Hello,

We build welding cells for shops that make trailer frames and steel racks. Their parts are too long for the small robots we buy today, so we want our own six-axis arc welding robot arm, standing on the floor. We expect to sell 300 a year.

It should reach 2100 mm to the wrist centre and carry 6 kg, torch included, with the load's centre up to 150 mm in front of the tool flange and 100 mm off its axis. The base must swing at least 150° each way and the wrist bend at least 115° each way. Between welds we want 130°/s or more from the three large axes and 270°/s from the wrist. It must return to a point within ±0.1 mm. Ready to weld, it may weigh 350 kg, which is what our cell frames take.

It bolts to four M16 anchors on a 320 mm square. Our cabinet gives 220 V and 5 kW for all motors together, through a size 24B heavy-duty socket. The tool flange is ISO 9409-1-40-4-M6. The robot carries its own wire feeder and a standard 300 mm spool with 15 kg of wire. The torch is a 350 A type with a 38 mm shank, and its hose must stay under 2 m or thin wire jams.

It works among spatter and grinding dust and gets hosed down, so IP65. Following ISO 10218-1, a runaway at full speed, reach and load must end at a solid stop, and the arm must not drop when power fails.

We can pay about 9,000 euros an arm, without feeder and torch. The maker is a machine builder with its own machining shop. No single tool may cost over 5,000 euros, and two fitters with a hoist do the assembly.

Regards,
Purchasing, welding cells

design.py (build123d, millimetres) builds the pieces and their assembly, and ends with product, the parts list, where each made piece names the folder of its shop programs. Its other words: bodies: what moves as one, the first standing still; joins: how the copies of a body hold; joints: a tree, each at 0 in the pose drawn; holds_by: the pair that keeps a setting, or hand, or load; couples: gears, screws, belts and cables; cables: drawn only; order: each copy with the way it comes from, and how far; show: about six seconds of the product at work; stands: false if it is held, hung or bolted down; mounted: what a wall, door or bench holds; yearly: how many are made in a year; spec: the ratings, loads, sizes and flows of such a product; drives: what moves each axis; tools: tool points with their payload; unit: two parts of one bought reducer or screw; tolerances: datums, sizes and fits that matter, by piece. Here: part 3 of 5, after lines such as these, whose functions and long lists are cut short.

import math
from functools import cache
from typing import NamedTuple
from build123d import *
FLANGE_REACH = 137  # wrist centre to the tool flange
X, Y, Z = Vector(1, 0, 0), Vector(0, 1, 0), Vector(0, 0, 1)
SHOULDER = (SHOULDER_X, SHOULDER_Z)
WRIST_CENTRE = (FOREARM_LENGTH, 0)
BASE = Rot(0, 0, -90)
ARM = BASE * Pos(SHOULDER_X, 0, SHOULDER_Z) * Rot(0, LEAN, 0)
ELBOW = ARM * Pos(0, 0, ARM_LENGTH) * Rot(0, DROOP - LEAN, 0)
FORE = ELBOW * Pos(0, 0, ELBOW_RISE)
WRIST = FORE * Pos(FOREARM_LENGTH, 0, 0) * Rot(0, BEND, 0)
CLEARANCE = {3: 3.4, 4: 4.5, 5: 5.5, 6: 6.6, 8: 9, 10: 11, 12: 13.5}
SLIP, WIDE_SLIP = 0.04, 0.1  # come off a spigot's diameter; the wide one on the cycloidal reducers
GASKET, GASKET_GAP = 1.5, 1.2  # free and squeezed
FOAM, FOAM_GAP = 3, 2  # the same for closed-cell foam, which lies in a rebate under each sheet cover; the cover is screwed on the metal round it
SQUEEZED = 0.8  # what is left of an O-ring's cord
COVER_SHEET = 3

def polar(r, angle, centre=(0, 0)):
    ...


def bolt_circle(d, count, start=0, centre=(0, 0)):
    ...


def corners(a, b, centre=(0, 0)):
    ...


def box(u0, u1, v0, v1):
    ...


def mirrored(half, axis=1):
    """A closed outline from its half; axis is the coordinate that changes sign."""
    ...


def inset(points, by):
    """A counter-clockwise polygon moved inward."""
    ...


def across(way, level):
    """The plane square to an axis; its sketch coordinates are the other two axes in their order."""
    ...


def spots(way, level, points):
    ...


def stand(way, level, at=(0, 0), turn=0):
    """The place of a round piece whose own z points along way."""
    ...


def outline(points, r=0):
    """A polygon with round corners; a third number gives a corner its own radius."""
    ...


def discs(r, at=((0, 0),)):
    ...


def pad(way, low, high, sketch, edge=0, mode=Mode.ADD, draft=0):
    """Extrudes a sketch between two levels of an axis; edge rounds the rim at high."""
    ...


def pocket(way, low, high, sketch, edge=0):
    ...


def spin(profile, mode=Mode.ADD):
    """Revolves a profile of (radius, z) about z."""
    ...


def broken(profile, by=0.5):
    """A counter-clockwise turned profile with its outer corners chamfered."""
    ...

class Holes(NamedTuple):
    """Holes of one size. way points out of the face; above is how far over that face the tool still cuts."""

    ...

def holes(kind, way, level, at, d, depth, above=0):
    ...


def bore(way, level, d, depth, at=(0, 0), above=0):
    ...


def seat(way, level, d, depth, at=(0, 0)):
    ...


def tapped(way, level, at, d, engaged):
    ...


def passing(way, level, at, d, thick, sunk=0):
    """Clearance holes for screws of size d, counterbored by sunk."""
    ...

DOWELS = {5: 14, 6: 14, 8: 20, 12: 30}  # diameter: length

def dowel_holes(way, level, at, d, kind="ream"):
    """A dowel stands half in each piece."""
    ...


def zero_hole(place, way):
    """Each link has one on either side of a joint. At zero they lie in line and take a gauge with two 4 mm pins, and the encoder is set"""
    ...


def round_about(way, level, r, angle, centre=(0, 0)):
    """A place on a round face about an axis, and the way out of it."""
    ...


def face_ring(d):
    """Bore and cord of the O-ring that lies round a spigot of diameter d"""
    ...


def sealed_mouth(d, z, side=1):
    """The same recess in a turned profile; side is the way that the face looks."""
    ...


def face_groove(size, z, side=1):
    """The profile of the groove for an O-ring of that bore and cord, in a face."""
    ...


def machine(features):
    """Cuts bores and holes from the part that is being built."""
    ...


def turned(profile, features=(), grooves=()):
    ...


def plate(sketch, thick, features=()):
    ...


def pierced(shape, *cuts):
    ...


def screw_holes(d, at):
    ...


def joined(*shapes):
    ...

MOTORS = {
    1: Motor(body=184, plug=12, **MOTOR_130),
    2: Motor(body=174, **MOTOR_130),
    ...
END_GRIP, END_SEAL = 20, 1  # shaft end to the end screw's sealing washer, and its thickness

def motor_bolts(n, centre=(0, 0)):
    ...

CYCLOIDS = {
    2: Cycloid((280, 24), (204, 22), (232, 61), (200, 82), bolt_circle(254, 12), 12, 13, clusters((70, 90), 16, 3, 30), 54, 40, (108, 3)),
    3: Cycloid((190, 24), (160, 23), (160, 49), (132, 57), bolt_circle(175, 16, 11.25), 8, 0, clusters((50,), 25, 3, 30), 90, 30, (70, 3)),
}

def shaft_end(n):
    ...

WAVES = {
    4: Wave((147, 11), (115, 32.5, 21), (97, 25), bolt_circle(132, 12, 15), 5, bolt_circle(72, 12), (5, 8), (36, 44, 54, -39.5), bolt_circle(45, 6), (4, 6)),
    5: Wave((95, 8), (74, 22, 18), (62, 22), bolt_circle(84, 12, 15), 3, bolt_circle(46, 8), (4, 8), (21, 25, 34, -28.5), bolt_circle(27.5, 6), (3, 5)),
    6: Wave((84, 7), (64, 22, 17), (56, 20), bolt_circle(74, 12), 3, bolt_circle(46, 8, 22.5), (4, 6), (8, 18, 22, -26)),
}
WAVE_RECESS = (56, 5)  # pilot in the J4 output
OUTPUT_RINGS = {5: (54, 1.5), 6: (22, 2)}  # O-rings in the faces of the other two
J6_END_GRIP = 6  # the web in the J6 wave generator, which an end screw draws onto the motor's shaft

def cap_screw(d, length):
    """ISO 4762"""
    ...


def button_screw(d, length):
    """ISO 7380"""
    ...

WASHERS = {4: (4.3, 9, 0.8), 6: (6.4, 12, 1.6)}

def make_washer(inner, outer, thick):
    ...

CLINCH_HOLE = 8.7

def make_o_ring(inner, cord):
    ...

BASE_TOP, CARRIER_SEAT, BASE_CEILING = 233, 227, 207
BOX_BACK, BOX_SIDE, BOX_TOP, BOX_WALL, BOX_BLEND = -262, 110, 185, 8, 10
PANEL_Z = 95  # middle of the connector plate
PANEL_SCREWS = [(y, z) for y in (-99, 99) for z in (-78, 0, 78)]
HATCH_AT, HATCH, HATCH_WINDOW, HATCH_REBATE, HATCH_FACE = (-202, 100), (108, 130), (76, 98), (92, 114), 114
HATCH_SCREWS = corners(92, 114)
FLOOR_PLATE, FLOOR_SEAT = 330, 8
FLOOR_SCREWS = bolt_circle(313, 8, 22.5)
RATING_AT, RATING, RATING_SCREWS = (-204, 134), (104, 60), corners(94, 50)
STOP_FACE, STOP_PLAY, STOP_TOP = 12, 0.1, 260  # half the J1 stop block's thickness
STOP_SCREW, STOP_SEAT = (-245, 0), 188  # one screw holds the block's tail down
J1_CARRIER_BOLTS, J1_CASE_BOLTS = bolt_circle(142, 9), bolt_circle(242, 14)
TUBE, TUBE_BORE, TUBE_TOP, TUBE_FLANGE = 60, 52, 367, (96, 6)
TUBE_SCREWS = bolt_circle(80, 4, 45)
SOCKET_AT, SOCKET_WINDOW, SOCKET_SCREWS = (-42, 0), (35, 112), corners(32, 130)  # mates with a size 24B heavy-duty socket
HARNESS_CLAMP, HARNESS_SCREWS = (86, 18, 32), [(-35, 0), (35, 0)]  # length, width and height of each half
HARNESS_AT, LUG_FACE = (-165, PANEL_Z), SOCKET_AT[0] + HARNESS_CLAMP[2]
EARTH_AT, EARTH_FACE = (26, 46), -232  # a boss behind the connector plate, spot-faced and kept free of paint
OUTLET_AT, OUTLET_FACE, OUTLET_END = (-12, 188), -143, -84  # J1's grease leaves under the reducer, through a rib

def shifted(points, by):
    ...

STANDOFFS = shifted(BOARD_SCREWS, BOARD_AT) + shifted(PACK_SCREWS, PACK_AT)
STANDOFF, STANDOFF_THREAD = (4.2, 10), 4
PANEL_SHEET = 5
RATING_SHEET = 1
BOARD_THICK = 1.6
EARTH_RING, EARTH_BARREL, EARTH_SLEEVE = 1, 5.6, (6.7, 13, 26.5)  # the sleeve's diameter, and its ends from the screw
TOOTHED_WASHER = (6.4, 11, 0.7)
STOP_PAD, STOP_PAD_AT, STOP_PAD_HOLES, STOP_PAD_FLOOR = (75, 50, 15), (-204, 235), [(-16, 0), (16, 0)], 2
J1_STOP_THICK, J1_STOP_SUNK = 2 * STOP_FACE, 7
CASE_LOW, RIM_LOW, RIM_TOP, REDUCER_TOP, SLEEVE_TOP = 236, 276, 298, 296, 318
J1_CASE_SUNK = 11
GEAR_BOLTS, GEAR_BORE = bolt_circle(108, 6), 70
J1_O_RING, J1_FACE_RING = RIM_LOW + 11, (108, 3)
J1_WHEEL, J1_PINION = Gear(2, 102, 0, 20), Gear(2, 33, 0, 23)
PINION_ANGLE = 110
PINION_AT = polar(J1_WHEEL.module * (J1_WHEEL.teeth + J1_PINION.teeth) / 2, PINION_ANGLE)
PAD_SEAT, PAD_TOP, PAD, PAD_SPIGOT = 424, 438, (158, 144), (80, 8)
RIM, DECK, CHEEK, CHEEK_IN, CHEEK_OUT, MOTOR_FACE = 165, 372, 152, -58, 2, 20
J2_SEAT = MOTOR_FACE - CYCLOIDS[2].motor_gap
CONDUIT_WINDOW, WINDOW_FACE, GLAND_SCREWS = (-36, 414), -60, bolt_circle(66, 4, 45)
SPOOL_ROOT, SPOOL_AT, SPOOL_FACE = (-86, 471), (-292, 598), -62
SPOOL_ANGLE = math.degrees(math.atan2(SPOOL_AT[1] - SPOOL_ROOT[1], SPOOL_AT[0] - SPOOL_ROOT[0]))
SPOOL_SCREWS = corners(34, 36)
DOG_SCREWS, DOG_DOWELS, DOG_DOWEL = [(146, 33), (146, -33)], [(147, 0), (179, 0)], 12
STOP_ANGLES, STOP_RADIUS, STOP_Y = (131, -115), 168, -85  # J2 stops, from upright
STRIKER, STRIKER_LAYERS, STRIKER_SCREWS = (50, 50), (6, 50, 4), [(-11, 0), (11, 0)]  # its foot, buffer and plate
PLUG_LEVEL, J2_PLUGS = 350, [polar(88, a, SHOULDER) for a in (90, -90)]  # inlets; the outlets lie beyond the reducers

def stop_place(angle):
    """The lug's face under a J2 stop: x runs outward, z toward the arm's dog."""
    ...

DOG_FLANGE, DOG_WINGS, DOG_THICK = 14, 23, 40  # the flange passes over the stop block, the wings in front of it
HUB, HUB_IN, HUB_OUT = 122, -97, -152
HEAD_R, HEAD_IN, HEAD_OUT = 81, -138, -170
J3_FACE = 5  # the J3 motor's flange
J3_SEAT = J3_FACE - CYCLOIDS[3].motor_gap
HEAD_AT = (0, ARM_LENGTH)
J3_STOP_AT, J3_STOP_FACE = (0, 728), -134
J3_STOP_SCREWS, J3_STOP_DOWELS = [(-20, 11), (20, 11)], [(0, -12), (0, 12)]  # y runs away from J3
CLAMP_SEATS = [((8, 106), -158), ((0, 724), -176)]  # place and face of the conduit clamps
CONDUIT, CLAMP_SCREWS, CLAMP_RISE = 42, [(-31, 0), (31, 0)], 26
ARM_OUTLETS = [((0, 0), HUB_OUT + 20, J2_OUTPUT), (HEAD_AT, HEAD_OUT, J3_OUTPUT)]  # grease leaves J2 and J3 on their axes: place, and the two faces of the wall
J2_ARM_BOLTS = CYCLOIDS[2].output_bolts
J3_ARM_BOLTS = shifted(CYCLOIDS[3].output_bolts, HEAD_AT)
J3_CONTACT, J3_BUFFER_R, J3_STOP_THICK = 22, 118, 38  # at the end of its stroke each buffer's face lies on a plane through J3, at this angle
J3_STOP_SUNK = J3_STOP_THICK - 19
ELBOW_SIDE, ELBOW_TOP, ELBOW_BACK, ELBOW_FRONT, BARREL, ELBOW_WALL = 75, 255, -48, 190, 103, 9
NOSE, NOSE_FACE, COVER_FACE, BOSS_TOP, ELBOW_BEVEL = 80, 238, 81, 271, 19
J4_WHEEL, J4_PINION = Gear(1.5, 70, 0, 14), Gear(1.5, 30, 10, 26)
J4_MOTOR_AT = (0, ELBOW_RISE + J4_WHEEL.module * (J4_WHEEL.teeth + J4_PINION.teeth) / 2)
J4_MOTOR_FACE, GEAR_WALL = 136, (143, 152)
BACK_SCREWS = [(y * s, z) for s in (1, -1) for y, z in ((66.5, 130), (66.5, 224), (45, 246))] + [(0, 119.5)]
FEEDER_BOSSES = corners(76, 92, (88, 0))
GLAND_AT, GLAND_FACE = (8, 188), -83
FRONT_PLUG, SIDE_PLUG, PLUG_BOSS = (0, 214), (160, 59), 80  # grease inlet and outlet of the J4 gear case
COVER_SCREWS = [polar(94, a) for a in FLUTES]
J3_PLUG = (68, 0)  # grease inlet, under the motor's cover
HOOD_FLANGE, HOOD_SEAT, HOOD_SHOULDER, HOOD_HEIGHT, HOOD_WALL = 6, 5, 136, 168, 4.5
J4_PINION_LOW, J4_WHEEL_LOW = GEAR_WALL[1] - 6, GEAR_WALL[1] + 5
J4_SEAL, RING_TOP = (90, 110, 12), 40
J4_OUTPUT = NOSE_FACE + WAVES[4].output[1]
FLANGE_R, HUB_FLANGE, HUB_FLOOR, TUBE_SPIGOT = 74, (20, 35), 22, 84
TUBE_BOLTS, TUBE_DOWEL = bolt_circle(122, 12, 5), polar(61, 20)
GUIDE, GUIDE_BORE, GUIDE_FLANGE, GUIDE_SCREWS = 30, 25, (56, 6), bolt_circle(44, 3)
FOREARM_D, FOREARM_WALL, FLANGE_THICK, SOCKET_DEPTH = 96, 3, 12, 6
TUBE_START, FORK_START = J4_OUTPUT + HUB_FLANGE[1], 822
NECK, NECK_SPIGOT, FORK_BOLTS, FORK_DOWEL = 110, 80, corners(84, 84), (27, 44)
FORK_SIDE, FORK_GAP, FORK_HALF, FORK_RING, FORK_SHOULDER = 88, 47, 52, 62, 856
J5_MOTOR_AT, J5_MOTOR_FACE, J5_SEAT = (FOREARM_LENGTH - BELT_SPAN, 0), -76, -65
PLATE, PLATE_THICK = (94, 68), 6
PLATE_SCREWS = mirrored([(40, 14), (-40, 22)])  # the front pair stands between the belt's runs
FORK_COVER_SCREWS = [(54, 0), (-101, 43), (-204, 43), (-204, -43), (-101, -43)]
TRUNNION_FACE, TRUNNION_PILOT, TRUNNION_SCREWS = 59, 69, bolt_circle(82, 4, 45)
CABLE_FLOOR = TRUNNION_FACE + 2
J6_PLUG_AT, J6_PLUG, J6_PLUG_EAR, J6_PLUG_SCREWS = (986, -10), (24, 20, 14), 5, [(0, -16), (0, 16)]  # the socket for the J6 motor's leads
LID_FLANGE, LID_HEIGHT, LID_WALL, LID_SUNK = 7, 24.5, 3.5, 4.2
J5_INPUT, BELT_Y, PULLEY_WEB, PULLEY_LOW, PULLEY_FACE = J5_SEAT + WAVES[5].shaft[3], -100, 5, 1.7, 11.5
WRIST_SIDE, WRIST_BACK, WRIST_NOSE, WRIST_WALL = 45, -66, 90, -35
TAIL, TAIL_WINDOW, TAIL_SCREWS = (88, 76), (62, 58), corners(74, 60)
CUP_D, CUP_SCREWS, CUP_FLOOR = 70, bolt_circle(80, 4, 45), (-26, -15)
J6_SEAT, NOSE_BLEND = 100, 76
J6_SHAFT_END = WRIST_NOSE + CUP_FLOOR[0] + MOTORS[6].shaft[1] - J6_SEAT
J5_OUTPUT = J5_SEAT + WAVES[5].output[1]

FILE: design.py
CAP_THICK = 8
CAP_CUTS = passing(Z, CAP_THICK, TAIL_SCREWS, 4, CAP_THICK, 4.2)


def make_wrist_cap():
    return plate(outline(corners(*TAIL), 9), CAP_THICK, CAP_CUTS)


def wrist_gasket_flat():
    return pierced(outline(corners(*TAIL), 9), outline(corners(*TAIL_WINDOW), 10), screw_holes(4, TAIL_SCREWS))


def make_wrist_gasket():
    return plate(wrist_gasket_flat(), GASKET)


CUP_FLANGE = J6_SEAT - WRIST_NOSE
CUP = broken([(MOTORS[6].pilot[0] / 2, CUP_FLOOR[0]), ((CUP_D - SLIP) / 2, CUP_FLOOR[0]), ((CUP_D - SLIP) / 2, 0), (WRIST_SIDE, 0), (WRIST_SIDE, CUP_FLANGE), *sealed_mouth(WAVES[6].body[0], CUP_FLANGE), (WAVES[6].body[0] / 2, CUP_FLOOR[1]), (MOTORS[6].pilot[0] / 2, CUP_FLOOR[1])])
CUP_CUTS = [*passing(Z, CUP_FLANGE, CUP_SCREWS, 4, CUP_FLANGE, 4.5), tapped(Z, CUP_FLANGE, WAVES[6].case_bolts, 3, 5), tapped(-Z, CUP_FLOOR[0], motor_bolts(6), 4, 6)]
CUP_O_RING = (33, 1.5)  # round the motor's pilot; the motor's threads are blind
J6_ZERO = 195
CUP_JIG = [zero_hole(*round_about(Z, CUP_FLANGE / 2, WRIST_SIDE, J6_ZERO))]


def make_j6_motor_cup():
    return turned(CUP, CUP_CUTS + CUP_JIG, [face_groove(CUP_O_RING, CUP_FLOOR[0], -1)])


# The tool flange mates with ISO 9409-1-40-4-M6.
TOOL_BOLTS, TOOL_PIN, TOOL_RECESS = bolt_circle(40, 4, 45), (20, 0), (25, 6)
TOOL_RIM, TOOL_WEB = (50, 6.5), 6  # the rim's diameter and height, and what lies under the screw heads, which end behind the rim
J6_OUTPUT = J6_SEAT + WAVES[6].output[1]
TOOL_THICK = FLANGE_REACH - J6_OUTPUT
TOOL_FLANGE = broken([(WAVES[6].output[0] / 2, -2), (36, -2), (36, TOOL_THICK - TOOL_RIM[1]), (TOOL_RIM[0] / 2, TOOL_THICK - TOOL_RIM[1]), (TOOL_RIM[0] / 2, TOOL_THICK), (TOOL_RECESS[0] / 2, TOOL_THICK), (TOOL_RECESS[0] / 2, TOOL_THICK - TOOL_RECESS[1]), (0, TOOL_THICK - TOOL_RECESS[1]), (0, 0), (WAVES[6].output[0] / 2, 0)])
TOOL_FLANGE_CUTS = [*passing(Z, TOOL_THICK, WAVES[6].output_bolts, 4, TOOL_THICK, TOOL_THICK - TOOL_WEB), tapped(Z, TOOL_THICK, TOOL_BOLTS, 6, TOOL_THICK), holes("ream", Z, TOOL_THICK, [TOOL_PIN], 6, 7, 0.5)]
TOOL_FLANGE_JIG = [zero_hole(*round_about(Z, (TOOL_THICK - TOOL_RIM[1]) / 2, 36, J6_ZERO))]


def make_tool_flange():
    return turned(TOOL_FLANGE, TOOL_FLANGE_CUTS + TOOL_FLANGE_JIG)


# ---------------- torch and its mount
INSULATOR_THICK, ADAPTER_THICK, BRACKET_THICK, BRACKET_WIDTH = 23, 16, 17, 60
BRACKET_X = FLANGE_REACH + INSULATOR_THICK + ADAPTER_THICK
TORCH_AT, TORCH_TILT, TORCH_D = (282, 137), 12, 38  # the clamp's middle in the wrist's x-z plane
TORCH = WRIST * Pos(TORCH_AT[0], 0, TORCH_AT[1]) * Rot(0, TORCH_TILT, 0)
CLAMP_HALF, CLAMP_BACK, CLAMP_FRONT, SLIT = 25, -24, 33, 5
CLAMP_BOLTS, CLAMP_DOWELS, PINCH_SCREWS = corners(30, 39), [(-7, -19.5), (7, 19.5)], [(-13, 25), (13, 25)]
SHIELD_THICK = 4
SLEEVE_D, SLEEVE_COLLAR, SLEEVE_HOLE = 8, (14, 2), 8.5  # bushes insulate the mount's screws
PIN_SEAT = 8  # each dowel's length in the insulator; the two don't meet


def spacer_disc(r, thick):
    spigot = (TOOL_RECESS[0] - SLIP) / 2
    return broken([(0, -5), (spigot, -5), (spigot, 0), (r, 0), (r, thick), (TOOL_RECESS[0] / 2, thick), (TOOL_RECESS[0] / 2, thick - TOOL_RECESS[1]), (0, thick - TOOL_RECESS[1])], 0.8)


INSULATOR_CUTS = [*passing(Z, INSULATOR_THICK, TOOL_BOLTS, 6, INSULATOR_THICK), *(holes("ream", way, z, [TOOL_PIN], 6, PIN_SEAT, 0.5) for way, z in ((Z, INSULATOR_THICK), (-Z, 0)))]
ADAPTER_CUTS = [holes("drill", Z, ADAPTER_THICK, TOOL_BOLTS, SLEEVE_HOLE, ADAPTER_THICK + 0.5, 0.5), holes("ream", Z, ADAPTER_THICK, [TOOL_PIN], 6, ADAPTER_THICK + 1, 0.5)]
INSULATOR, ADAPTER = spacer_disc(36, INSULATOR_THICK), spacer_disc(33, ADAPTER_THICK)


def make_torch_insulator():
    return turned(INSULATOR, INSULATOR_CUTS)


def make_torch_adapter():
    return turned(ADAPTER, ADAPTER_CUTS)


def make_insulating_bush():
    low, (collar, high) = 0.5 - BRACKET_THICK - ADAPTER_THICK, SLEEVE_COLLAR
    return turned([(3.1, low), (SLEEVE_D / 2, low), (SLEEVE_D / 2, 0), (collar / 2, 0), (collar / 2, high), (3.1, high)])


def make_dowel(d, length):
    """ISO 2338"""
    return turned(broken([(0, 0), (d / 2, 0), (d / 2, length), (0, length)], 0.1 * d))


def by_torch(along, out):
    """A point of the torch's frame in the wrist's x-z plane."""
    return polar(out, 90 - TORCH_TILT, polar(along, -TORCH_TILT, TORCH_AT))


LEG = (CLAMP_BACK, CLAMP_BACK - 22)  # front and back of the bracket's leg, from the torch's axis
BRACKET = [(BRACKET_X, -33, 2), (BRACKET_X + BRACKET_THICK, -33, 2), (BRACKET_X + BRACKET_THICK, 86, 14), (*by_torch(-58, LEG[1]), 14), (*by_torch(28, LEG[1]), 2), (*by_torch(28, LEG[0]), 2), (*by_torch(-66, LEG[0]), 10), (BRACKET_X, 94, 14)]
SHIELD_SCREWS = [by_torch(along, -35) for along in (-28, 0)]
SHIELD = [(238, 104), (296, 82), (368, 38), (375, 54), (346, 162), (328, 118), (242, 124)]
BRACKET_CUTS = [holes("drill", X, BRACKET_X + BRACKET_THICK, TOOL_BOLTS, SLEEVE_HOLE, BRACKET_THICK + 0.5, 0.5), holes("ream", -X, BRACKET_X, [TOOL_PIN], 6, 12, 0.5), tapped(-Y, -BRACKET_WIDTH / 2, SHIELD_SCREWS, 5, 8)]
LEG_WAY = Z.rotate(Axis.Y, TORCH_TILT)
BRACKET_JIG = [
    Holes(kind, LEG_WAY, [spots(Y, y, [by_torch(along, LEG[0])])[0] for along, y in at], d, depth, 0.5)
    for kind, at, d, depth in (("drill", CLAMP_BOLTS, CLEARANCE[5], LEG[0] - LEG[1] + 0.5), ("pin", CLAMP_DOWELS, 5, DOWELS[5] / 2 + 0.5))
]


def make_torch_bracket():
    with BuildPart() as bracket:
        pad(Y, -BRACKET_WIDTH / 2, BRACKET_WIDTH / 2, outline(BRACKET))
        machine(BRACKET_CUTS + BRACKET_JIG)
    return bracket.part


TORCH_CLAMP_CUTS = [
    seat(X, CLAMP_HALF, TORCH_D, 2 * CLAMP_HALF + 0.5),
    *passing(-Y, -CLAMP_HALF, PINCH_SCREWS, 5, CLAMP_HALF - 2, 8),
    tapped(-Y, 0, PINCH_SCREWS, 5, 18),
    tapped(-Z, CLAMP_BACK, CLAMP_BOLTS, 5, 8),
    dowel_holes(-Z, CLAMP_BACK, CLAMP_DOWELS, 5),
]


def torch_clamp_outline():
    return outline(mirrored([(CLAMP_HALF, CLAMP_BACK), (CLAMP_HALF, CLAMP_FRONT - 6), (CLAMP_HALF - 6, CLAMP_FRONT)], 0), 3)


def make_torch_clamp():
    """A slit collar; x runs along the torch."""
    with BuildPart() as clamp:
        pad(X, -CLAMP_HALF, CLAMP_HALF, torch_clamp_outline())
        machine(TORCH_CLAMP_CUTS)
        pocket(Y, -SLIT / 2, SLIT / 2, outline(box(-CLAMP_HALF, CLAMP_HALF, 0, CLAMP_FRONT)))
    return clamp.part


def shield_flat():
    return pierced(outline(SHIELD, 4), screw_holes(5, SHIELD_SCREWS))


def make_spatter_shield():
    return plate(shield_flat(), SHIELD_THICK)


# The torch's z runs from its clamp toward the work; its neck bends toward -x.
NECK_START, NECK_STRAIGHT, NECK_BEND, NECK_RADIUS, NOZZLE = 158, 22, 30, 80, (48, 96)
NECK_END = Pos(-NECK_RADIUS, 0, NECK_START + NECK_STRAIGHT) * Rot(0, -NECK_BEND, 0) * Pos(NECK_RADIUS, 0, 0)


COUPLING = (24, 1.5, -54, -66)  # thread, pitch, from, to

def make_torch_shank():
    r, _, start, end = COUPLING[0] / 2, *COUPLING[1:]
    return turned(broken([(0, end), (r, end), (r, start), (16, start), (16, -48), (18.5, -48), (18.5, -30), (16, -30), (16, 31), (24, 31), (24, 50), (0, 50)], 1))


def make_torch_sleeve():
    return turned([(16, -30), (TORCH_D / 2 - 0.02, -30), (TORCH_D / 2 - 0.02, CLAMP_HALF), (24, CLAMP_HALF), (24, 31), (16, 31)])


def make_collision_sensor():
    return turned(broken([(0, 50), (26, 50), (26, 56), (27.5, 58), (27.5, 86), (0, 86)], 1))


def make_sensor_boot():
    """It covers the leads beside the sensor; x runs along the torch."""
    with BuildPart() as boot:
        pad(Y, -7, 7, outline([(36, 30), (36, 42), (84, 54), (134, 29), (131, 23), (88, 38), (84, 25), (60, 25)], 1.5))
        pocket(X, 50, 90, discs(27.5))
    return boot.part


def make_torch_bellows():
    return turned([(0, 86), (24, 86), (27, 92, 2), (21, 99, 2), (26, 106, 2), (19, 113, 2), (23, 119, 2), (16, 125), (0, 125)])


def make_neck_nut():
    return turned(broken([(0, 125), (15, 125), (15, 135), (17.5, 135), (17.5, NECK_START), (0, NECK_START)], 1))


def make_torch_neck():
    with BuildPart() as neck:
        with BuildLine(Plane.XZ):
            Line((0, NECK_START), (0, NECK_START + NECK_STRAIGHT))
            CenterArc((-NECK_RADIUS, NECK_START + NECK_STRAIGHT), NECK_RADIUS, 0, NECK_BEND)
            Line(polar(NECK_RADIUS, NECK_BEND, (-NECK_RADIUS, NECK_START + NECK_STRAIGHT)), polar(NOZZLE[0], 90 + NECK_BEND, polar(NECK_RADIUS, NECK_BEND, (-NECK_RADIUS, NECK_START + NECK_STRAIGHT))))
        with BuildSketch(Plane.XY.offset(NECK_START)):
            Circle(9)
        sweep()
    return neck.part


def make_gas_nozzle():
    tip, seam = sum(NOZZLE), NOZZLE[0] + 38
    return turned([(0, NOZZLE[0]), (8.5, NOZZLE[0]), (8.5, NOZZLE[0] + 14), (9.5, NOZZLE[0] + 15), (9.5, seam - 1), (8.7, seam), (9.5, seam + 1), (9.5, tip - 14), (8, tip), (6.5, tip), (7.5, tip - 22), (3, tip - 22), (2.5, tip - 1), (0, tip - 1)])


def make_hose_coupling():
    r, _, start, end = COUPLING[0] / 2, *COUPLING[1:]
    return turned(broken([(0, -72), (23.5, -72), (23.5, start), (r, start), (r, end - 2), (0, end - 2)], 1))


# ---------------- wire feeder, rail and spool
CHANNEL, CHANNEL_TOP, CHANNEL_DROP, CHANNEL_SHEET, TAB = (22, 394, 70), 304, 36, 3, 24  # back, front, half width
FEEDER, FEEDER_TOP, FEEDER_FOOT = (82, 310, 91), 524, 5
FEEDER_SCREWS = mirrored([(362, 50), (50, 22)])  # clear of the fittings above them
CHANNEL_HOLES = [(x, CHANNEL_TOP - 20) for x in (52, 110, 330, 366)]
CHANNEL_HOLE, TAB_HOLE, TAB_RELIEF = 7, 10, 10
TAB_HOLES = [(y, CHANNEL_TOP + 14) for y in (-48, 48)]
HOSE_AT, RAIL_TOP, RAIL_END, RAIL_HALF, RAIL_SHEET, RAIL_DROP = (33, 410), 440, 704, 18, 3, 18
RAIL_FOOT, RAIL_FOOT_THICK = box(HOSE_AT[0] - 24, HOSE_AT[0] + 24, HOSE_AT[1] + 4, RAIL_TOP + 44), 6
RAIL_START = FEEDER[1] + RAIL_FOOT_THICK
RAIL_SCREWS = [(HOSE_AT[0], RAIL_TOP + z) for z in (16, 34)]
CLIPS, HOSE = (450, 684), 30
SPACER, SPACER_D, SPACER_THREAD = CHANNEL_TOP - CHANNEL_SHEET - BOSS_TOP, 25, 12  # four stand-offs insulate channel, feeder and rail from the arm
SPACER_THREADS = [holes("tap", Z, SPACER, [(0, 0)], 8, SPACER_THREAD)]
BUNDLE, BUNDLE_AT, BUNDLE_STUD = 34, (-53, 332), 14  # the sleeve round welding cable, gas hose and feeder control
BUNDLE_CLAMP_AT = (33, BUNDLE_AT[0])
CHANNEL_NUTS = [*FEEDER_SCREWS, BUNDLE_CLAMP_AT]


def make_spacer():
    r, floor = SPACER_D / 2, SPACER - SPACER_THREAD
    return turned(broken([(0, -SPACER_THREAD), (4, -SPACER_THREAD), (4, 0), (r, 0), (r, SPACER), (4, SPACER), (4, floor), (0, floor)], 0.8))


def make_bundle_holder(hole, rise):
    """A hinged ring on a post, drawn shut; x runs along the bundle."""
    with BuildPart() as holder:
        pad(X, -7, 7, discs(hole / 2 + 3.5, [(0, rise)]))
        spin([(0, -BUNDLE_STUD), (3, -BUNDLE_STUD), (3, 0), (6.5, 0), (6.5, rise), (0, rise)])
        pocket(X, -7, 7, discs(hole / 2, [(0, rise)]))
    return holder.part


def channel_holes():
    return joined(screw_holes(8, FEEDER_BOSSES), discs(CLINCH_HOLE / 2, CHANNEL_NUTS))


def bent(points, thick):
    """The section of a sheet that follows an open line and lies to its left; bends have an inner radius of one thickness."""
    other = inset(points, thick)
    for k, j in ((0, 1), (-1, -2)):
        step = Vector(points[j]) - Vector(points[k])
        side = Vector(-step.Y, step.X).normalized() * (thick if k == 0 else -thick)
        other[k] = (points[k][0] + side.X, points[k][1] + side.Y)
    ends = (0, len(points) - 1)
    return outline([(*p, 0 if k in ends else 2 * thick) for k, p in enumerate(points)] + [(*p, 0 if k in ends else thick) for k, p in reversed(list(enumerate(other)))])


def make_feeder_channel():
    back, front, half = CHANNEL
    low, t = CHANNEL_TOP - CHANNEL_DROP, CHANNEL_SHEET
    with BuildPart() as channel:
        pad(X, back, front - TAB_RELIEF, bent([(half, low), (half, CHANNEL_TOP), (-half, CHANNEL_TOP), (-half, low)], t))
        pad(Y, 2 * t - half, half - 2 * t, bent([(front - TAB_RELIEF, CHANNEL_TOP - t), (front, CHANNEL_TOP - t), (front, CHANNEL_TOP + TAB)], t))
        pocket(Z, CHANNEL_TOP - t, CHANNEL_TOP, channel_holes())
        pocket(Y, -half, half, discs(CHANNEL_HOLE / 2, CHANNEL_HOLES))
        pocket(X, front - t, front, discs(TAB_HOLE / 2, TAB_HOLES))
    return channel.part


def rail_foot_flat():
    return pierced(outline(RAIL_FOOT, 3), discs(HOSE / 2 + 1, [HOSE_AT]), screw_holes(5, RAIL_SCREWS))


def make_rail_foot():
    return plate(rail_foot_flat(), RAIL_FOOT_THICK)


def make_cable_rail():
    y, t = HOSE_AT[0], RAIL_SHEET
    with BuildPart() as rail:
        pad(X, RAIL_START, RAIL_END, bent([(y + RAIL_HALF, RAIL_TOP - RAIL_DROP), (y + RAIL_HALF, RAIL_TOP), (y - RAIL_HALF, RAIL_TOP), (y - RAIL_HALF, RAIL_TOP - RAIL_DROP)], t))
        pocket(Z, RAIL_TOP - t, RAIL_TOP, screw_holes(5, [(x, y) for x in CLIPS]))
    return rail.part


CLIP_THREADS = [holes("tap", Z, RAIL_TOP - RAIL_SHEET - HOSE_AT[1], [(0, 0)], 5, 10)]


def make_hose_clip():
    with BuildPart() as clip:
        pad(X, -8, 8, pierced(discs(HOSE / 2 + 2), discs(HOSE / 2 + 0.3)))
        pad(Z, HOSE / 2 + 1, RAIL_TOP - RAIL_SHEET - HOSE_AT[1], discs(5.5))
        pocket(Z, HOSE / 2 + 2, RAIL_TOP - RAIL_SHEET - HOSE_AT[1], discs(2.5))
    return clip.part


STEM, SIGNAL_AT, INLET_AT = 8, (HOSE_AT[0], 366), (-20, 400)
FITTINGS = {  # diameter, height, the face that it stands on, place
    "Feeder knob": (32, 14, X, (-52, 490)),
    "Signal socket": (26, 22, X, SIGNAL_AT),
    "Torch connector": (30, 44, X, HOSE_AT),
    "Wire inlet": (18, 20, -X, INLET_AT),
    "Power socket": (BUNDLE, 20, -X, BUNDLE_AT),
}
FEEDER_VENTS = [(-36, 434), (-36, 412), (-14, 424), (2, 429)]
FEEDER_LATCH = (160, 346)  # of the left door
FEEDER_THREADS = [tapped(X, FEEDER[1], RAIL_SCREWS, 5, 10)]


def make_wire_feeder():
    back, front, half = FEEDER
    low, fittings = CHANNEL_TOP + FEEDER_FOOT, [make_fitting(name) for name in FITTINGS]
    with BuildPart() as feeder:
        pad(X, back, front, outline([(half, low, 4), (half, FEEDER_TOP, 22), (-half, FEEDER_TOP, 22), (-half, low, 4)]), 3)
        for x in (back + 10, front - 12):  # seams of the side doors
            pocket(X, x, x + 1.2, pierced(outline(box(-100, 100, low + 8, 540)), outline([(half - 1, low, 0), (half - 1, FEEDER_TOP - 1, 21), (1 - half, FEEDER_TOP - 1, 21), (1 - half, low, 0)])))
        for x, y in FEEDER_SCREWS:  # feet
            pad(Z, CHANNEL_TOP, low, outline(box(*((x - 8, back + 50) if x < back else (front - 50, x + 8)), y - 9, y + 9), 4))
        pocket(Z, CHANNEL_TOP, low, screw_holes(6, FEEDER_SCREWS))
        for x in (140, 270):  # hinges
            pad(Z, FEEDER_TOP - 1, FEEDER_TOP + 7, outline(corners(44, 22, (x, -30)), 3), 3)
        for s in (1, -1):
            pad(Y, s * half - 2, s * half + 2, discs(3.5, [(x, z) for x in (back + 22, front - 24) for z in (low + 26, FEEDER_TOP - 32)]))
        pocket(Y, half - 3, half, outline(corners(24, 46, FEEDER_LATCH), 2))
        pad(Y, half - 3, half - 0.5, outline(corners(18, 24, (FEEDER_LATCH[0], FEEDER_LATCH[1] - 8)), 2))
        pocket(X, front - 30, front, discs(5, FEEDER_VENTS))
        machine(FEEDER_THREADS)
        add(fittings, mode=Mode.SUBTRACT)
    return feeder.part


def make_fitting(name):
    """Drawn in its place; it has a stem through the feeder's wall, with a nut behind it."""
    d, high, way, at = FITTINGS[name]
    fitting = turned([(0, -STEM), (d / 3, -STEM), (d / 3, -STEM / 2), (d / 4, -STEM / 2), (d / 4, 0), (d / 2, 0), (d / 2, high, min(3, high / 3)), (0, high)])
    return stand(way, FEEDER[way.X > 0], at) * fitting


SPOOL_ARM_HALF, SPOOL_ARM_SHEET, SPOOL_ARM_FLANGE, SPOOL_SPAN = 42, 4, 26, math.dist(SPOOL_ROOT, SPOOL_AT)
SPOOL_ARM_ENDS = (-30, SPOOL_SPAN + 205)
GUARD_R, GUARD_DEPTH = 172, 118
GUARD_WALL = 3.3  # what is left of a 6 mm sheet
LIMITER, GUARD_RING = (10, 4), (24, 3)  # steel sleeves take the axle's screws through the guard, and an O-ring presses it on the arm
AXLE, AXLE_COLLAR, AXLE_END = 25, (70, 10), 112
AXLE_SCREWS = bolt_circle(48, 4, 45)
SPOOL_AXLE = broken([(0, 0), (AXLE_COLLAR[0] / 2, 0), (AXLE_COLLAR[0] / 2, AXLE_COLLAR[1]), ((AXLE - 0.1) / 2, AXLE_COLLAR[1]), ((AXLE - 0.1) / 2, AXLE_END), (0, AXLE_END)], 1)
SPOOL_AXLE_CUTS = [bore(-Z, 0, GUARD_RING[0] + 2 * GUARD_RING[1], GUARD_WALL + SQUEEZED * GUARD_RING[1] - LIMITER[1]), tapped(-Z, 0, AXLE_SCREWS, 6, AXLE_COLLAR[1]), tapped(Z, AXLE_END, [(0, 0)], 10, 14)]


# A bracket on the arm's end holds the wire liner at a tangent to the pack, between full (138) and empty (105)
LINER_AT, LINER_FACE, LINER_HALF, LINER_SHEET = (122, 69), 150, 18, 4
LINER_SCREWS, GUIDE_AT, GUIDE_RING = [(189, -22), (189, 22)], (189, 0), (46, 44)  # the bundle slides in a ring there: bore, rise
LINER_NUTS = [*LINER_SCREWS, GUIDE_AT]
EYE, LINER = 12, 8
EYE_BUSH, EYE_FLANGE = 16, (28, 3)  # the wire is live back to its spool: a bush and a washer part the liner's coupling from the bracket
EYE_GRIP = LINER_SHEET + 2 * EYE_FLANGE[1]


def spool_arm_holes():
    return joined(screw_holes(8, SPOOL_SCREWS), screw_holes(6, shifted(AXLE_SCREWS + LINER_NUTS, (SPOOL_SPAN, 0))))


def make_spool_arm():
    half, t = SPOOL_ARM_HALF, SPOOL_ARM_SHEET
    with BuildPart() as arm:
        pad(X, *SPOOL_ARM_ENDS, bent([(-half, SPOOL_ARM_FLANGE), (-half, 0), (half, 0), (half, SPOOL_ARM_FLANGE)], t))
        pocket(Z, 0, t, spool_arm_holes())
    return arm.part


def make_spool_axle():
    return turned(SPOOL_AXLE, SPOOL_AXLE_CUTS)


WIRE_HOLE = round_about(Z, LINER_AT[1], GUARD_R - 2, 47)
GUARD_JIG = [holes("drill", -Z, 0, AXLE_SCREWS, LIMITER[0] + 0.5, GUARD_WALL + 0.5, 0.5), Holes("drill", WIRE_HOLE[1], [WIRE_HOLE[0]], 25, 10)]


def guard_side(less, depth):
    return [(0, less), (GUARD_R - 8 - less, less, 18 - less), (GUARD_R - 8 - less + 8 * (depth - less) / (GUARD_DEPTH - less), depth)]


def make_spool_guard():
    with BuildPart() as guard:
        spin(guard_side(0, GUARD_DEPTH) + guard_side(GUARD_WALL, GUARD_DEPTH)[::-1])
        machine(GUARD_JIG)
    return guard.part


def liner_foot(start):
    """The bracket's outline from its foot round to start, on the way to the upright."""
    low, high = LINER_AT[0] - LINER_HALF, LINER_AT[0] + LINER_HALF
    return pierced(outline([(176, -34), (202, -34), (202, 70), (182, high), (start, high, 0), (start, low, 0), (168, low), (176, 70)], 4), discs(CLINCH_HOLE / 2, LINER_NUTS))


def make_liner_bracket():
    t, (y, z) = LINER_SHEET, LINER_AT
    with BuildPart() as bracket:
        pad(Z, 0, t, liner_foot(LINER_FACE + 3 * t))
        pad(Y, y - LINER_HALF, y + LINER_HALF, bent([(LINER_FACE, z + LINER_HALF), (LINER_FACE, 0), (LINER_FACE + 3 * t, 0)], t))
        pocket(X, LINER_FACE, LINER_FACE + t, discs(EYE_BUSH / 2 + 0.25, [LINER_AT]))
    return bracket.part


LINER_THREAD, LINER_SEAT = (EYE, 1, 0, -18), 8  # diameter, pitch, from, to; where the liner ends


def make_liner_bush():
    """Its nose goes through the bracket and into the washer."""
    (flange, thick), hole, nose = EYE_FLANGE, EYE / 2 + 0.1, 1 - EYE_GRIP
    return turned([(hole, nose), (EYE_BUSH / 2, nose), (EYE_BUSH / 2, -thick), (flange / 2, -thick), (flange / 2, 0), (hole, 0)])


def make_liner_coupling():
    """Along z from the bush's outer face."""
    return turned(broken([(1.5, LINER_THREAD[3]), (EYE / 2, LINER_THREAD[3]), (EYE / 2, 0), (9, 0), (9, 10), (7.5, 10), (7.5, 26), (LINER / 2, 26), (LINER / 2, LINER_SEAT), (1.5, LINER_SEAT)]))


def make_liner_inlet():
    """The coupling's nut; the wire runs in at its flare."""
    end = LINER_THREAD[3] - 1
    return turned([(7.5, end - 8), (9, end - 8), (9, -EYE_GRIP), (EYE / 2, -EYE_GRIP), (EYE / 2, end), (1.5, end), (1.5, end - 4, 4)])


SPOOL_LOW, SPOOL_WIDTH, CORE_END = AXLE_COLLAR[1] + 5, 100, AXLE_END + 6
SPOOL_TOP, DRIVE_PIN, CAP_THREAD = SPOOL_LOW + SPOOL_WIDTH, polar(44.5, 30), (50, 3, 16)  # diameter, pitch, length


def make_hub_core():
    """It is clamped on the axle's end, and holds the drag brake."""
    low = AXLE_COLLAR[1] + 1
    return turned([(AXLE / 2, low), (19, low), (19, low + 3), (16, low + 3), (16, AXLE_END), (19, AXLE_END), (19, CORE_END), (5.5, CORE_END), (5.5, AXLE_END), (AXLE / 2, AXLE_END)])


def make_spool_hub():
    low, r, end = AXLE_COLLAR[1] + 1, CAP_THREAD[0] / 2, SPOOL_TOP + CAP_THREAD[2]
    with BuildPart() as hub:
        spin([(19.2, low), (52, low), (52, SPOOL_LOW), (25.8, SPOOL_LOW), (25.8, SPOOL_TOP - 2), (r, SPOOL_TOP - 2), (r, end), (19.2, end), (19.2, AXLE_END - 0.2), (16.2, AXLE_END - 0.2), (16.2, low + 3.2), (19.2, low + 3.2)])
        pad(Z, SPOOL_LOW, SPOOL_LOW + 12, discs(4.5, [DRIVE_PIN]), 1)
    return hub.part


def make_hub_cap():
    end = SPOOL_TOP + CAP_THREAD[2] + 1
    with BuildPart() as cap:
        spin([(CAP_THREAD[0] / 2, SPOOL_TOP), (38, SPOOL_TOP), (38, end, 3), (CAP_THREAD[0] / 2, end)])
        pocket(Z, SPOOL_TOP + 4, end, discs(6, bolt_circle(82, 8)))
    return cap.part


def make_wire_spool():
    """EN ISO 544 S300 with 15 kg of wire."""
    low, top = SPOOL_LOW, SPOOL_TOP
    with BuildPart() as spool:
        spin([(26, low), (150, low), (150, low + 4), (138, low + 4), (138, top - 4), (150, top - 4), (150, top), (26, top)])
        for a, b in ((low, low + 40), (top - 40, top)):
            for turn in range(0, 360, 60):
                pocket(Z, a, b, outline([polar(r, turn + side * spread) for r, spread, side in ((52, 20, -1), (100, 26, -1), (100, 26, 1), (52, 20, 1))], 5))
        pocket(Z, low, low + 15, discs(5, [DRIVE_PIN]))
    return spool.part


# ---------------- places
def lying(way, level, at=(0, 0)):
    """The place of a flat piece that is drawn in the coordinates of the plane across way."""
    return Location(across(way, level)) * Pos(*at)


SQUEEZE, FOAM_SQUEEZE = (GASKET - GASKET_GAP) / 2, (FOAM - FOAM_GAP) / 2  # a gasket is drawn free, this far into each face
PANEL_FACE = BOX_BACK - PANEL_SHEET
PANEL_PLACE = BASE * lying(X, PANEL_FACE, (0, PANEL_Z))
SOCKET_PLACE = PANEL_PLACE * Pos(*SOCKET_AT, -GASKET_GAP) * Rot(180, 0, 0)
EARTH_SEAT = BASE * stand(-X, EARTH_FACE, EARTH_AT, -90)
EARTH_PLACE = EARTH_SEAT * Pos(0, 0, TOOTHED_WASHER[2])
HARNESS_PLACE = BASE * stand(-Y, LUG_FACE, HARNESS_AT, 90)
HATCH_PLACE = BASE * lying(Y, HATCH_FACE + COVER_SHEET, HATCH_AT)
J1_STOP_PLACE = BASE * lying(Y, STOP_FACE)
J1_PADS = [BASE * stand(Y * side, side * STOP_FACE, STOP_PAD_AT) for side in (1, -1)]
J1_MESH = BASE * Rot(0, 0, PINION_ANGLE)
J1_MOTOR, J1_ROTOR = (BASE * stand(Z, PAD_TOP, PINION_AT, turn) for turn in (90, PINION_ANGLE))
J2_MOTOR, J2_ROTOR = (BASE * stand(Y, MOTOR_FACE, SHOULDER, turn) for turn in (90, 0))
J2_CASE, J2_CARRIER = BASE * stand(-Y, J2_SEAT, SHOULDER), ARM * stand(-Y, J2_SEAT)
J2_STOPS = [BASE * Location(stop_place(angle)) for angle in STOP_ANGLES]
J3_MOTOR, J3_ROTOR = (ELBOW * stand(Y, J3_FACE, turn=turn) for turn in (-90, 0))
J3_CASE, J3_CARRIER = ELBOW * stand(-Y, J3_SEAT), ARM * stand(-Y, J3_SEAT, HEAD_AT)
J3_STOP_PLACE = ARM * stand(Y, J3_STOP_FACE, J3_STOP_AT)
CLAMPS = [ARM * stand(-Y, face, at) for at, face in CLAMP_SEATS]
GLANDS = [BASE * stand(-Y, WINDOW_FACE - GASKET_GAP, CONDUIT_WINDOW), ELBOW * stand(-Y, GLAND_FACE - GASKET_GAP, GLAND_AT)]
J4_PHASE = 180 / J4_PINION.teeth
J4_MOTOR, J4_ROTOR = (ELBOW * stand(-X, J4_MOTOR_FACE, J4_MOTOR_AT, turn) for turn in (90, -J4_PHASE))
J4_PINION_PLACE = ELBOW * stand(X, J4_PINION_LOW, J4_MOTOR_AT, J4_PHASE)
J4_UNIT, J4_HUB_PLACE = FORE * stand(X, NOSE_FACE), FORE * stand(X, J4_OUTPUT)
J5_MOTOR, J5_ROTOR = (FORE * stand(Y, J5_MOTOR_FACE, J5_MOTOR_AT, turn) for turn in (180, 0))
J5_UNIT, J5_PULLEY_PLACE = FORE * stand(Y, J5_SEAT, WRIST_CENTRE), FORE * stand(-Y, J5_INPUT, WRIST_CENTRE)
BELT_PLACE = FORE * stand(-Y, BELT_Y, J5_MOTOR_AT)
FORK_SIDES = [FORE * stand(Y * side, side * FORK_SIDE, WRIST_CENTRE) for side in (-1, 1)]
J6_MOTOR, J6_UNIT = WRIST * stand(-X, WRIST_NOSE + CUP_FLOOR[0]), WRIST * stand(X, J6_SEAT)
TORCH_PLACE = TORCH * Location(Plane((0, 0, 0), x_dir=Z, z_dir=X))
SPOOL_ARM_PLACE = BASE * stand(-Y, SPOOL_FACE, SPOOL_ROOT, SPOOL_ANGLE)
GUARD_PLACE = SPOOL_ARM_PLACE * Pos(SPOOL_SPAN, 0) * Rot(180, 0, 0)
AXLE_PLACE = GUARD_PLACE * Pos(0, 0, LIMITER[1])
EYE_PLACE = GUARD_PLACE * stand(X, LINER_FACE + LINER_SHEET + EYE_FLANGE[1], LINER_AT)
BUNDLE_CLAMP, BUNDLE_GUIDE = ELBOW * stand(Z, CHANNEL_TOP, BUNDLE_CLAMP_AT), GUARD_PLACE * stand(-Z, -SPOOL_ARM_SHEET, GUIDE_AT)
J6_PLUG_PLACE = FORE * stand(Y, CABLE_FLOOR, J6_PLUG_AT)
GREASE_PLUGS = [
    BASE * stand(-Y, OUTLET_FACE, OUTLET_AT),
    *(BASE * stand(Y, MOTOR_FACE - 1, at) for at in J2_PLUGS),
    BASE * stand(Y, PINION_AT[1] + 55, (PINION_AT[0], PLUG_LEVEL)),
    *(ARM * stand(-Y, face + 1, at) for at, face, _ in ARM_OUTLETS),
    ELBOW * stand(X, ELBOW_FRONT + 4, FRONT_PLUG),
    ELBOW * stand(-Y, 1 - PLUG_BOSS, SIDE_PLUG),
    ELBOW * stand(Y, J3_FACE, J3_PLUG),
]
END_SCREWS = {1: J1_ROTOR * stand(-Z, -MOTORS[1].shaft[1] - END_GRIP), 2: J2_CASE * stand(Z, shaft_end(2) + END_GRIP), 3: J3_CASE * stand(Z, shaft_end(3) + END_GRIP)}


def up(z):
    return Pos(0, 0, z)


def dowels(d, faces):
    return [face * up(-DOWELS[d] / 2) * make_dowel(d, DOWELS[d]) for face in faces]


# Each static O-ring: its body, the face in which it lies with z pointing out of it, its bore and cord.
O_RINGS = {
    "J1 tube": ("base", BASE * stand(-Z, BASE_CEILING), face_ring(TUBE)),
    "J1 carrier": ("base", BASE * stand(-Z, CARRIER_SEAT), J1_FACE_RING),
    "J1 pad": ("turret", BASE * stand(Z, PAD_SEAT, PINION_AT), face_ring(PAD_SPIGOT[0])),
    "J1 motor": ("turret", J1_MOTOR, face_ring(MOTORS[1].pilot[0])),
    "J2 motor": ("turret", J2_MOTOR, face_ring(MOTORS[2].pilot[0])),
    "guard": ("turret", GUARD_PLACE * stand(-Z, GUARD_WALL), GUARD_RING),
    "J2 carrier": ("lower arm", J2_CARRIER * up(CYCLOIDS[2].output[1]), CYCLOIDS[2].o_ring),
    "J3 carrier": ("lower arm", J3_CARRIER * up(CYCLOIDS[3].output[1]), CYCLOIDS[3].o_ring),
    "J4 motor": ("elbow", J4_MOTOR, face_ring(MOTORS[4].pilot[0])),
    "J4 unit": ("elbow", J4_UNIT, face_ring(WAVES[4].body[0])),
    "J4 ring": ("elbow", J4_UNIT * stand(-Z, WAVES[4].flange[1]), face_ring(WAVES[4].body[0])),
    "J4 hub": ("forearm", J4_HUB_PLACE, face_ring(WAVE_RECESS[0])),
    "J4 tube": ("forearm", J4_HUB_PLACE * up(HUB_FLOOR), face_ring(GUIDE)),
    "forearm": ("forearm", FORE * stand(X, TUBE_START), face_ring(TUBE_SPIGOT)),
    "fork": ("forearm", FORE * stand(-X, FORK_START), face_ring(NECK_SPIGOT)),
    "J5 unit": ("forearm", J5_UNIT * stand(-Z, WAVES[5].flange[1]), face_ring(WAVES[5].body[0])),
    "trunnion": ("forearm", FORE * stand(Y, TRUNNION_FACE, WRIST_CENTRE), face_ring(TRUNNION_PILOT)),
    "J5 output": ("wrist", WRIST * stand(Y, J5_OUTPUT), OUTPUT_RINGS[5]),
    "J6 cup": ("wrist", WRIST * stand(X, WRIST_NOSE), face_ring(CUP_D)),
    "J6 motor": ("wrist", J6_MOTOR, CUP_O_RING),
    "J6 unit": ("wrist", J6_UNIT, face_ring(WAVES[6].body[0])),
    "J6 output": ("tool", WRIST * stand(X, J6_OUTPUT), OUTPUT_RINGS[6]),
}


def o_rings(inner, cord):
    return each(make_o_ring(inner, cord), [face * up(-SQUEEZED * cord / 2) for _, face, size in O_RINGS.values() if size == (inner, cord)])


def o_ring_name(key):
    size = O_RINGS[key][2]
    return "O-ring {}x{}-{}".format(*size, [k for k, row in O_RINGS.items() if row[2] == size].index(key) + 1)


class Screws(NamedTuple):
    body: str
    frame: Location
    way: Vector  # the heads look this way
    level: float  # where they bear
    at: list
    d: int
    length: int
    head: str = "Screw"

    @property
    def piece(self):
        lock = "" if self.head == EARTHING else " with nylon patch" if (self.d, self.length) in PATCHED else " with thread lock"
        return f"{self.head} M{self.d}x{self.length}{lock}"


BUTTON, EARTHING = "Button screw", "Earth screw"  # the earth screw has a bare thread
PATCHED = [(3, 5), (6, 12), (6, 16)]  # next to plastics; the rest come coated with a lock that also seals
SCREWS = {
    "floor plate": Screws("base", BASE, -Z, FLOOR_SEAT - COVER_SHEET, FLOOR_SCREWS, 5, 12, BUTTON),
    "connector plate": Screws("base", PANEL_PLACE, -Z, 0, PANEL_SCREWS, 5, 12, BUTTON),
    "socket": Screws("base", SOCKET_PLACE, Z, 5, SOCKET_SCREWS, 4, 12),
    "battery cover": Screws("base", HATCH_PLACE, -Z, 0, HATCH_SCREWS, 5, 12, BUTTON),
    "board": Screws("base", HATCH_PLACE, Z, STANDOFF[1] + BOARD_THICK, STANDOFFS, 3, 5, BUTTON),
    "rating plate": Screws("base", BASE, -Y, -BOX_SIDE - RATING_SHEET, shifted(RATING_SCREWS, RATING_AT), 3, 5, BUTTON),
    "harness clamp": Screws("base", HARNESS_PLACE, Z, 2 * HARNESS_CLAMP[2], HARNESS_SCREWS, 6, 75),
    "earth": Screws("base", EARTH_PLACE, Z, EARTH_RING + WASHERS[6][2], [(0, 0)], 6, 16, EARTHING),
    "J1 stop": Screws("base", BASE, Z, STOP_TOP - J1_STOP_SUNK, [STOP_SCREW], 6, 75),
    **{f"J1 pad {k}": Screws("base", place, Z, STOP_PAD_FLOOR, STOP_PAD_HOLES, 6, 12, BUTTON) for k, place in enumerate(J1_PADS, 1)},
    "J1 carrier": Screws("base", BASE, -Z, BASE_CEILING, J1_CARRIER_BOLTS, 12, 40),
    "J1 tube": Screws("base", BASE, -Z, BASE_CEILING - TUBE_FLANGE[1], TUBE_SCREWS, 5, 16),
    "J1 case": Screws("turret", BASE, -Z, CASE_LOW + J1_CASE_SUNK, J1_CASE_BOLTS, 10, 45),
    "centre gear": Screws("centre gear", J1_MESH, Z, SLEEVE_TOP + J1_WHEEL.high - 9, GEAR_BOLTS, 8, 25),
    "J1 pinion": Screws("J1 rotor", END_SCREWS[1], Z, END_SEAL, [(0, 0)], 6, 35),
    "J1 motor": Screws("turret", J1_MOTOR, Z, MOTORS[1].flange, motor_bolts(1), 8, 45),
    "J1 dog": Screws("turret", BASE, -Z, RIM_LOW - DOG_WINGS, DOG_SCREWS, 10, 35),
    "J2 case": Screws("turret", J2_CASE, Z, CYCLOIDS[2].flange[1] - CYCLOIDS[2].sunk, CYCLOIDS[2].case_bolts, 12, 30),
    "J2 motor": Screws("turret", J2_MOTOR, Z, MOTORS[2].flange, motor_bolts(2), 8, 30),
    "J2 input": Screws("J2 rotor", END_SCREWS[2], Z, END_SEAL, [(0, 0)], 6, 35),
    **{f"J2 stop {k}": Screws("turret", place, Z, STRIKER_LAYERS[0], STRIKER_SCREWS, 8, 20) for k, place in enumerate(J2_STOPS, 1)},
    "turret gland": Screws("turret", GLANDS[0], Z, 6, GLAND_SCREWS, 5, 16),
    "spool arm": Screws("turret", SPOOL_ARM_PLACE, Z, SPOOL_ARM_SHEET, SPOOL_SCREWS, 8, 20),
    "spool axle": Screws("turret", GUARD_PLACE, -Z, -SPOOL_ARM_SHEET, AXLE_SCREWS, 6, 16),
    "liner bracket": Screws("turret", GUARD_PLACE, -Z, -SPOOL_ARM_SHEET, LINER_SCREWS, 6, 16),
    "hub core": Screws("turret", AXLE_PLACE, Z, CORE_END, [(0, 0)], 10, 20),
    "arm foot": Screws("lower arm", ARM, -Y, HUB_OUT + 11, J2_ARM_BOLTS, 10, 40),
    "arm head": Screws("lower arm", ARM, -Y, HEAD_OUT + 13, J3_ARM_BOLTS, 10, 30),
    "J3 stop": Screws("lower arm", J3_STOP_PLACE, Z, J3_STOP_THICK - J3_STOP_SUNK, J3_STOP_SCREWS, 8, 30),
    "lower clamp": Screws("lower arm", CLAMPS[0], Z, 6, CLAMP_SCREWS, 5, 16),
    "upper clamp": Screws("lower arm", CLAMPS[1], Z, 6, CLAMP_SCREWS, 5, 16),
    "J3 case": Screws("elbow", J3_CASE, Z, CYCLOIDS[3].flange[1], CYCLOIDS[3].case_bolts, 8, 40),
    "J3 motor": Screws("elbow", J3_MOTOR, Z, MOTORS[3].flange, motor_bolts(3), 6, 20),

    "J3 input": Screws("J3 rotor", END_SCREWS[3], Z, END_SEAL, [(0, 0)], 6, 35),
    "motor cover": Screws("elbow", ELBOW, Y, COVER_FACE + GASKET_GAP + HOOD_SEAT, COVER_SCREWS, 5, 16),
    "back cover": Screws("elbow", ELBOW, -X, ELBOW_BACK - COVER_SHEET, BACK_SCREWS, 5, 12, BUTTON),
    "elbow gland": Screws("elbow", GLANDS[1], Z, 6, GLAND_SCREWS, 5, 16),
    "J4 motor": Screws("elbow", J4_MOTOR, Z, MOTORS[4].flange, motor_bolts(4), 5, 16),
    "J4 wheel": Screws("J4 wheel", J4_UNIT, -Z, WAVES[4].shaft[3] - 10, WAVES[4].input_bolts, 4, 16),
    "J4 ring": Screws("elbow", J4_UNIT, Z, RING_TOP - 7, WAVES[4].case_bolts, 5, 45),
    "channel": Screws("elbow", ELBOW, Z, CHANNEL_TOP, FEEDER_BOSSES, 8, 12, BUTTON),
    "feeder": Screws("elbow", ELBOW, Z, CHANNEL_TOP + FEEDER_FOOT, FEEDER_SCREWS, 6, 16),
    "rail": Screws("elbow", ELBOW, X, RAIL_START, RAIL_SCREWS, 5, 16),
    "clips": Screws("elbow", ELBOW, Z, RAIL_TOP, [(x, HOSE_AT[0]) for x in CLIPS], 5, 12, BUTTON),
    "J4 hub": Screws("forearm", J4_HUB_PLACE, Z, HUB_FLOOR, WAVES[4].output_bolts, 5, 30),
    "J4 tube": Screws("forearm", J4_HUB_PLACE, Z, HUB_FLOOR + GUIDE_FLANGE[1], GUIDE_SCREWS, 4, 12),
    "forearm": Screws("forearm", FORE, X, TUBE_START + FLANGE_THICK, TUBE_BOLTS, 6, 25),
    "fork": Screws("forearm", FORE, -X, FORK_START - FLANGE_THICK, FORK_BOLTS, 8, 25),
    "J5 case": Screws("forearm", J5_UNIT, -Z, 0, WAVES[5].case_bolts, 3, 14),
    "J5 motor": Screws("forearm", J5_MOTOR, Z, MOTORS[5].flange, motor_bolts(5), 5, 12),
    "J5 plate": Screws("forearm", FORE, -Y, J5_MOTOR_FACE - PLATE_THICK - WASHERS[4][2], shifted(PLATE_SCREWS, J5_MOTOR_AT), 4, 12),
    "J5 pulley": Screws("J5 pulley", J5_PULLEY_PLACE, Z, PULLEY_WEB, WAVES[5].input_bolts, 3, 10),
    "trunnion": Screws("forearm", FORE, Y, TRUNNION_FACE + 6, shifted(TRUNNION_SCREWS, WRIST_CENTRE), 4, 12),
    "J6 socket": Screws("forearm", J6_PLUG_PLACE, Z, J6_PLUG_EAR, J6_PLUG_SCREWS, 4, 12),
    "right cover": Screws("forearm", FORK_SIDES[0], Z, GASKET_GAP + LID_FLANGE - LID_SUNK, FORK_COVER_SCREWS, 4, 12),
    "left cover": Screws("forearm", FORK_SIDES[1], Z, GASKET_GAP + LID_FLANGE - LID_SUNK, FORK_COVER_SCREWS, 4, 12),
    "J5 output": Screws("wrist", WRIST, Y, WRIST_WALL, WAVES[5].output_bolts, 4, 16),
    "J6 motor": Screws("wrist", J6_MOTOR, Z, MOTORS[6].flange, motor_bolts(6), 4, 12),
    "J6 cup": Screws("wrist", WRIST, X, J6_SEAT - 4.5, CUP_SCREWS, 4, 16),
    "J6 case": Screws("wrist", J6_UNIT, Z, WAVES[6].flange[1], WAVES[6].case_bolts, 3, 12),
    "J6 input": Screws("J6 rotor", J6_UNIT, Z, J6_SHAFT_END + J6_END_GRIP, [(0, 0)], 3, 12),
    "wrist cap": Screws("wrist", WRIST, -X, WRIST_BACK - GASKET_GAP - CAP_THICK + 4.2, TAIL_SCREWS, 4, 12),
    "tool flange": Screws("tool", WRIST, X, J6_OUTPUT + TOOL_WEB, WAVES[6].output_bolts, 4, 12),
    "torch mount": Screws("tool", WRIST, X, BRACKET_X + BRACKET_THICK + SLEEVE_COLLAR[1] + WASHERS[6][2], TOOL_BOLTS, 6, 75),
    "torch clamp": Screws("tool", TORCH, -Z, LEG[1], CLAMP_BOLTS, 5, 30),
    "pinch": Screws("tool", TORCH, -Y, 8 - CLAMP_HALF, PINCH_SCREWS, 5, 35),
    "shield": Screws("tool", WRIST, -Y, -BRACKET_WIDTH / 2 - SHIELD_THICK, SHIELD_SCREWS, 5, 12, BUTTON),
}


def screws(d, length, head="Screw"):
    shape = (button_screw if head == BUTTON else cap_screw)(d, length)
    return [s.frame * stand(s.way, s.level, at) * shape for s in SCREWS.values() if (s.d, s.length, s.head) == (d, length, head) for at in s.at]


def screw_names(key):
    keys, mine = list(SCREWS), SCREWS[key]
    before = sum(len(SCREWS[k].at) for k in keys[: keys.index(key)] if SCREWS[k].piece == mine.piece)
    return [f"{mine.piece}-{before + k + 1}" for k in range(len(mine.at))]


def washers(*keys):
    sizes = WASHERS[SCREWS[keys[0]].d]
    return each(make_washer(*sizes), [s.frame * stand(s.way, s.level, at) * up(-sizes[2]) for s in map(SCREWS.get, keys) for at in s.at])


def each(shape, places):
    return [place * shape for place in places]


def course(*legs):
    """Each leg is a body, its frame and points in that frame. A cable heads from the point before to the one after, unless a heading follows the point."""
    stops = [(name, frame * Pos(*p[:3]), p[3:]) for name, frame, *points in legs for p in points]
    chords = [(b[1].position - a[1].position).normalized() for a, b in zip(stops, stops[1:])]
    ways = [(at * Pos(*way)).position - at.position if way else sum(chords[max(k - 1, 0) : k + 1], Vector()) for k, (_, at, way) in enumerate(stops)]
    return [(name, at.position, way.normalized()) for (name, at, _), way in zip(stops, ways)]


def service_loop(centre, r, start, quarters, ends):
    """Spare turns of a lead about y, from an angle on; ends are the first and the last y."""
    steps = [(polar(r, start + 90 * k, centre), polar(1, start + 90 * (k + 1)), ends[0] + (ends[1] - ends[0]) * k / quarters) for k in range(quarters + 1)]
    return [(x, y, z, Vector(u, 0, w)) for (x, z), (u, w), y in steps]


def sections(trunk):
    """The planes across a bundle at its stops, which follow it without twist."""
    side, before, planes = Z, trunk[0][2], []
    for _, place, way in trunk:
        side, before = (side - (before + way) * (side.dot(way) / (1 + before.dot(way)))).normalized(), way
        planes.append(Plane(place, x_dir=side, z_dir=way))
    return planes


def strand(trunk, at, spread=(1, 1)):
    """The course of one lead of a bundle; at the first stop the leads are spread or gathered."""
    return [(name, plane.from_local_coords(at if k else (at[0] * spread[0], at[1] * spread[1])), way) for k, ((name, _, way), plane) in enumerate(zip(trunk, sections(trunk)))]


# The leads' common ways, but for the conduit. They twist between two bushes: over 1 m for J1, in a loop in the cone and up the tube, and as much for J4.
INSERT_FACE, COLLAR_BUSH, FOREARM_BUSH = PANEL_FACE - GASKET_GAP + 14, 14, FLANGE_THICK
CLAMPED = course(("base", BASE, *((x, SOCKET_AT[0], PANEL_Z, X) for x in (INSERT_FACE, HARNESS_AT[0] - COLLAR_BUSH / 2, HARNESS_AT[0] + COLLAR_BUSH / 2))))
FAN_OUT = (2.2, 0.75)  # over the 82 mm from the clamp to the insert the leads spread to their modules
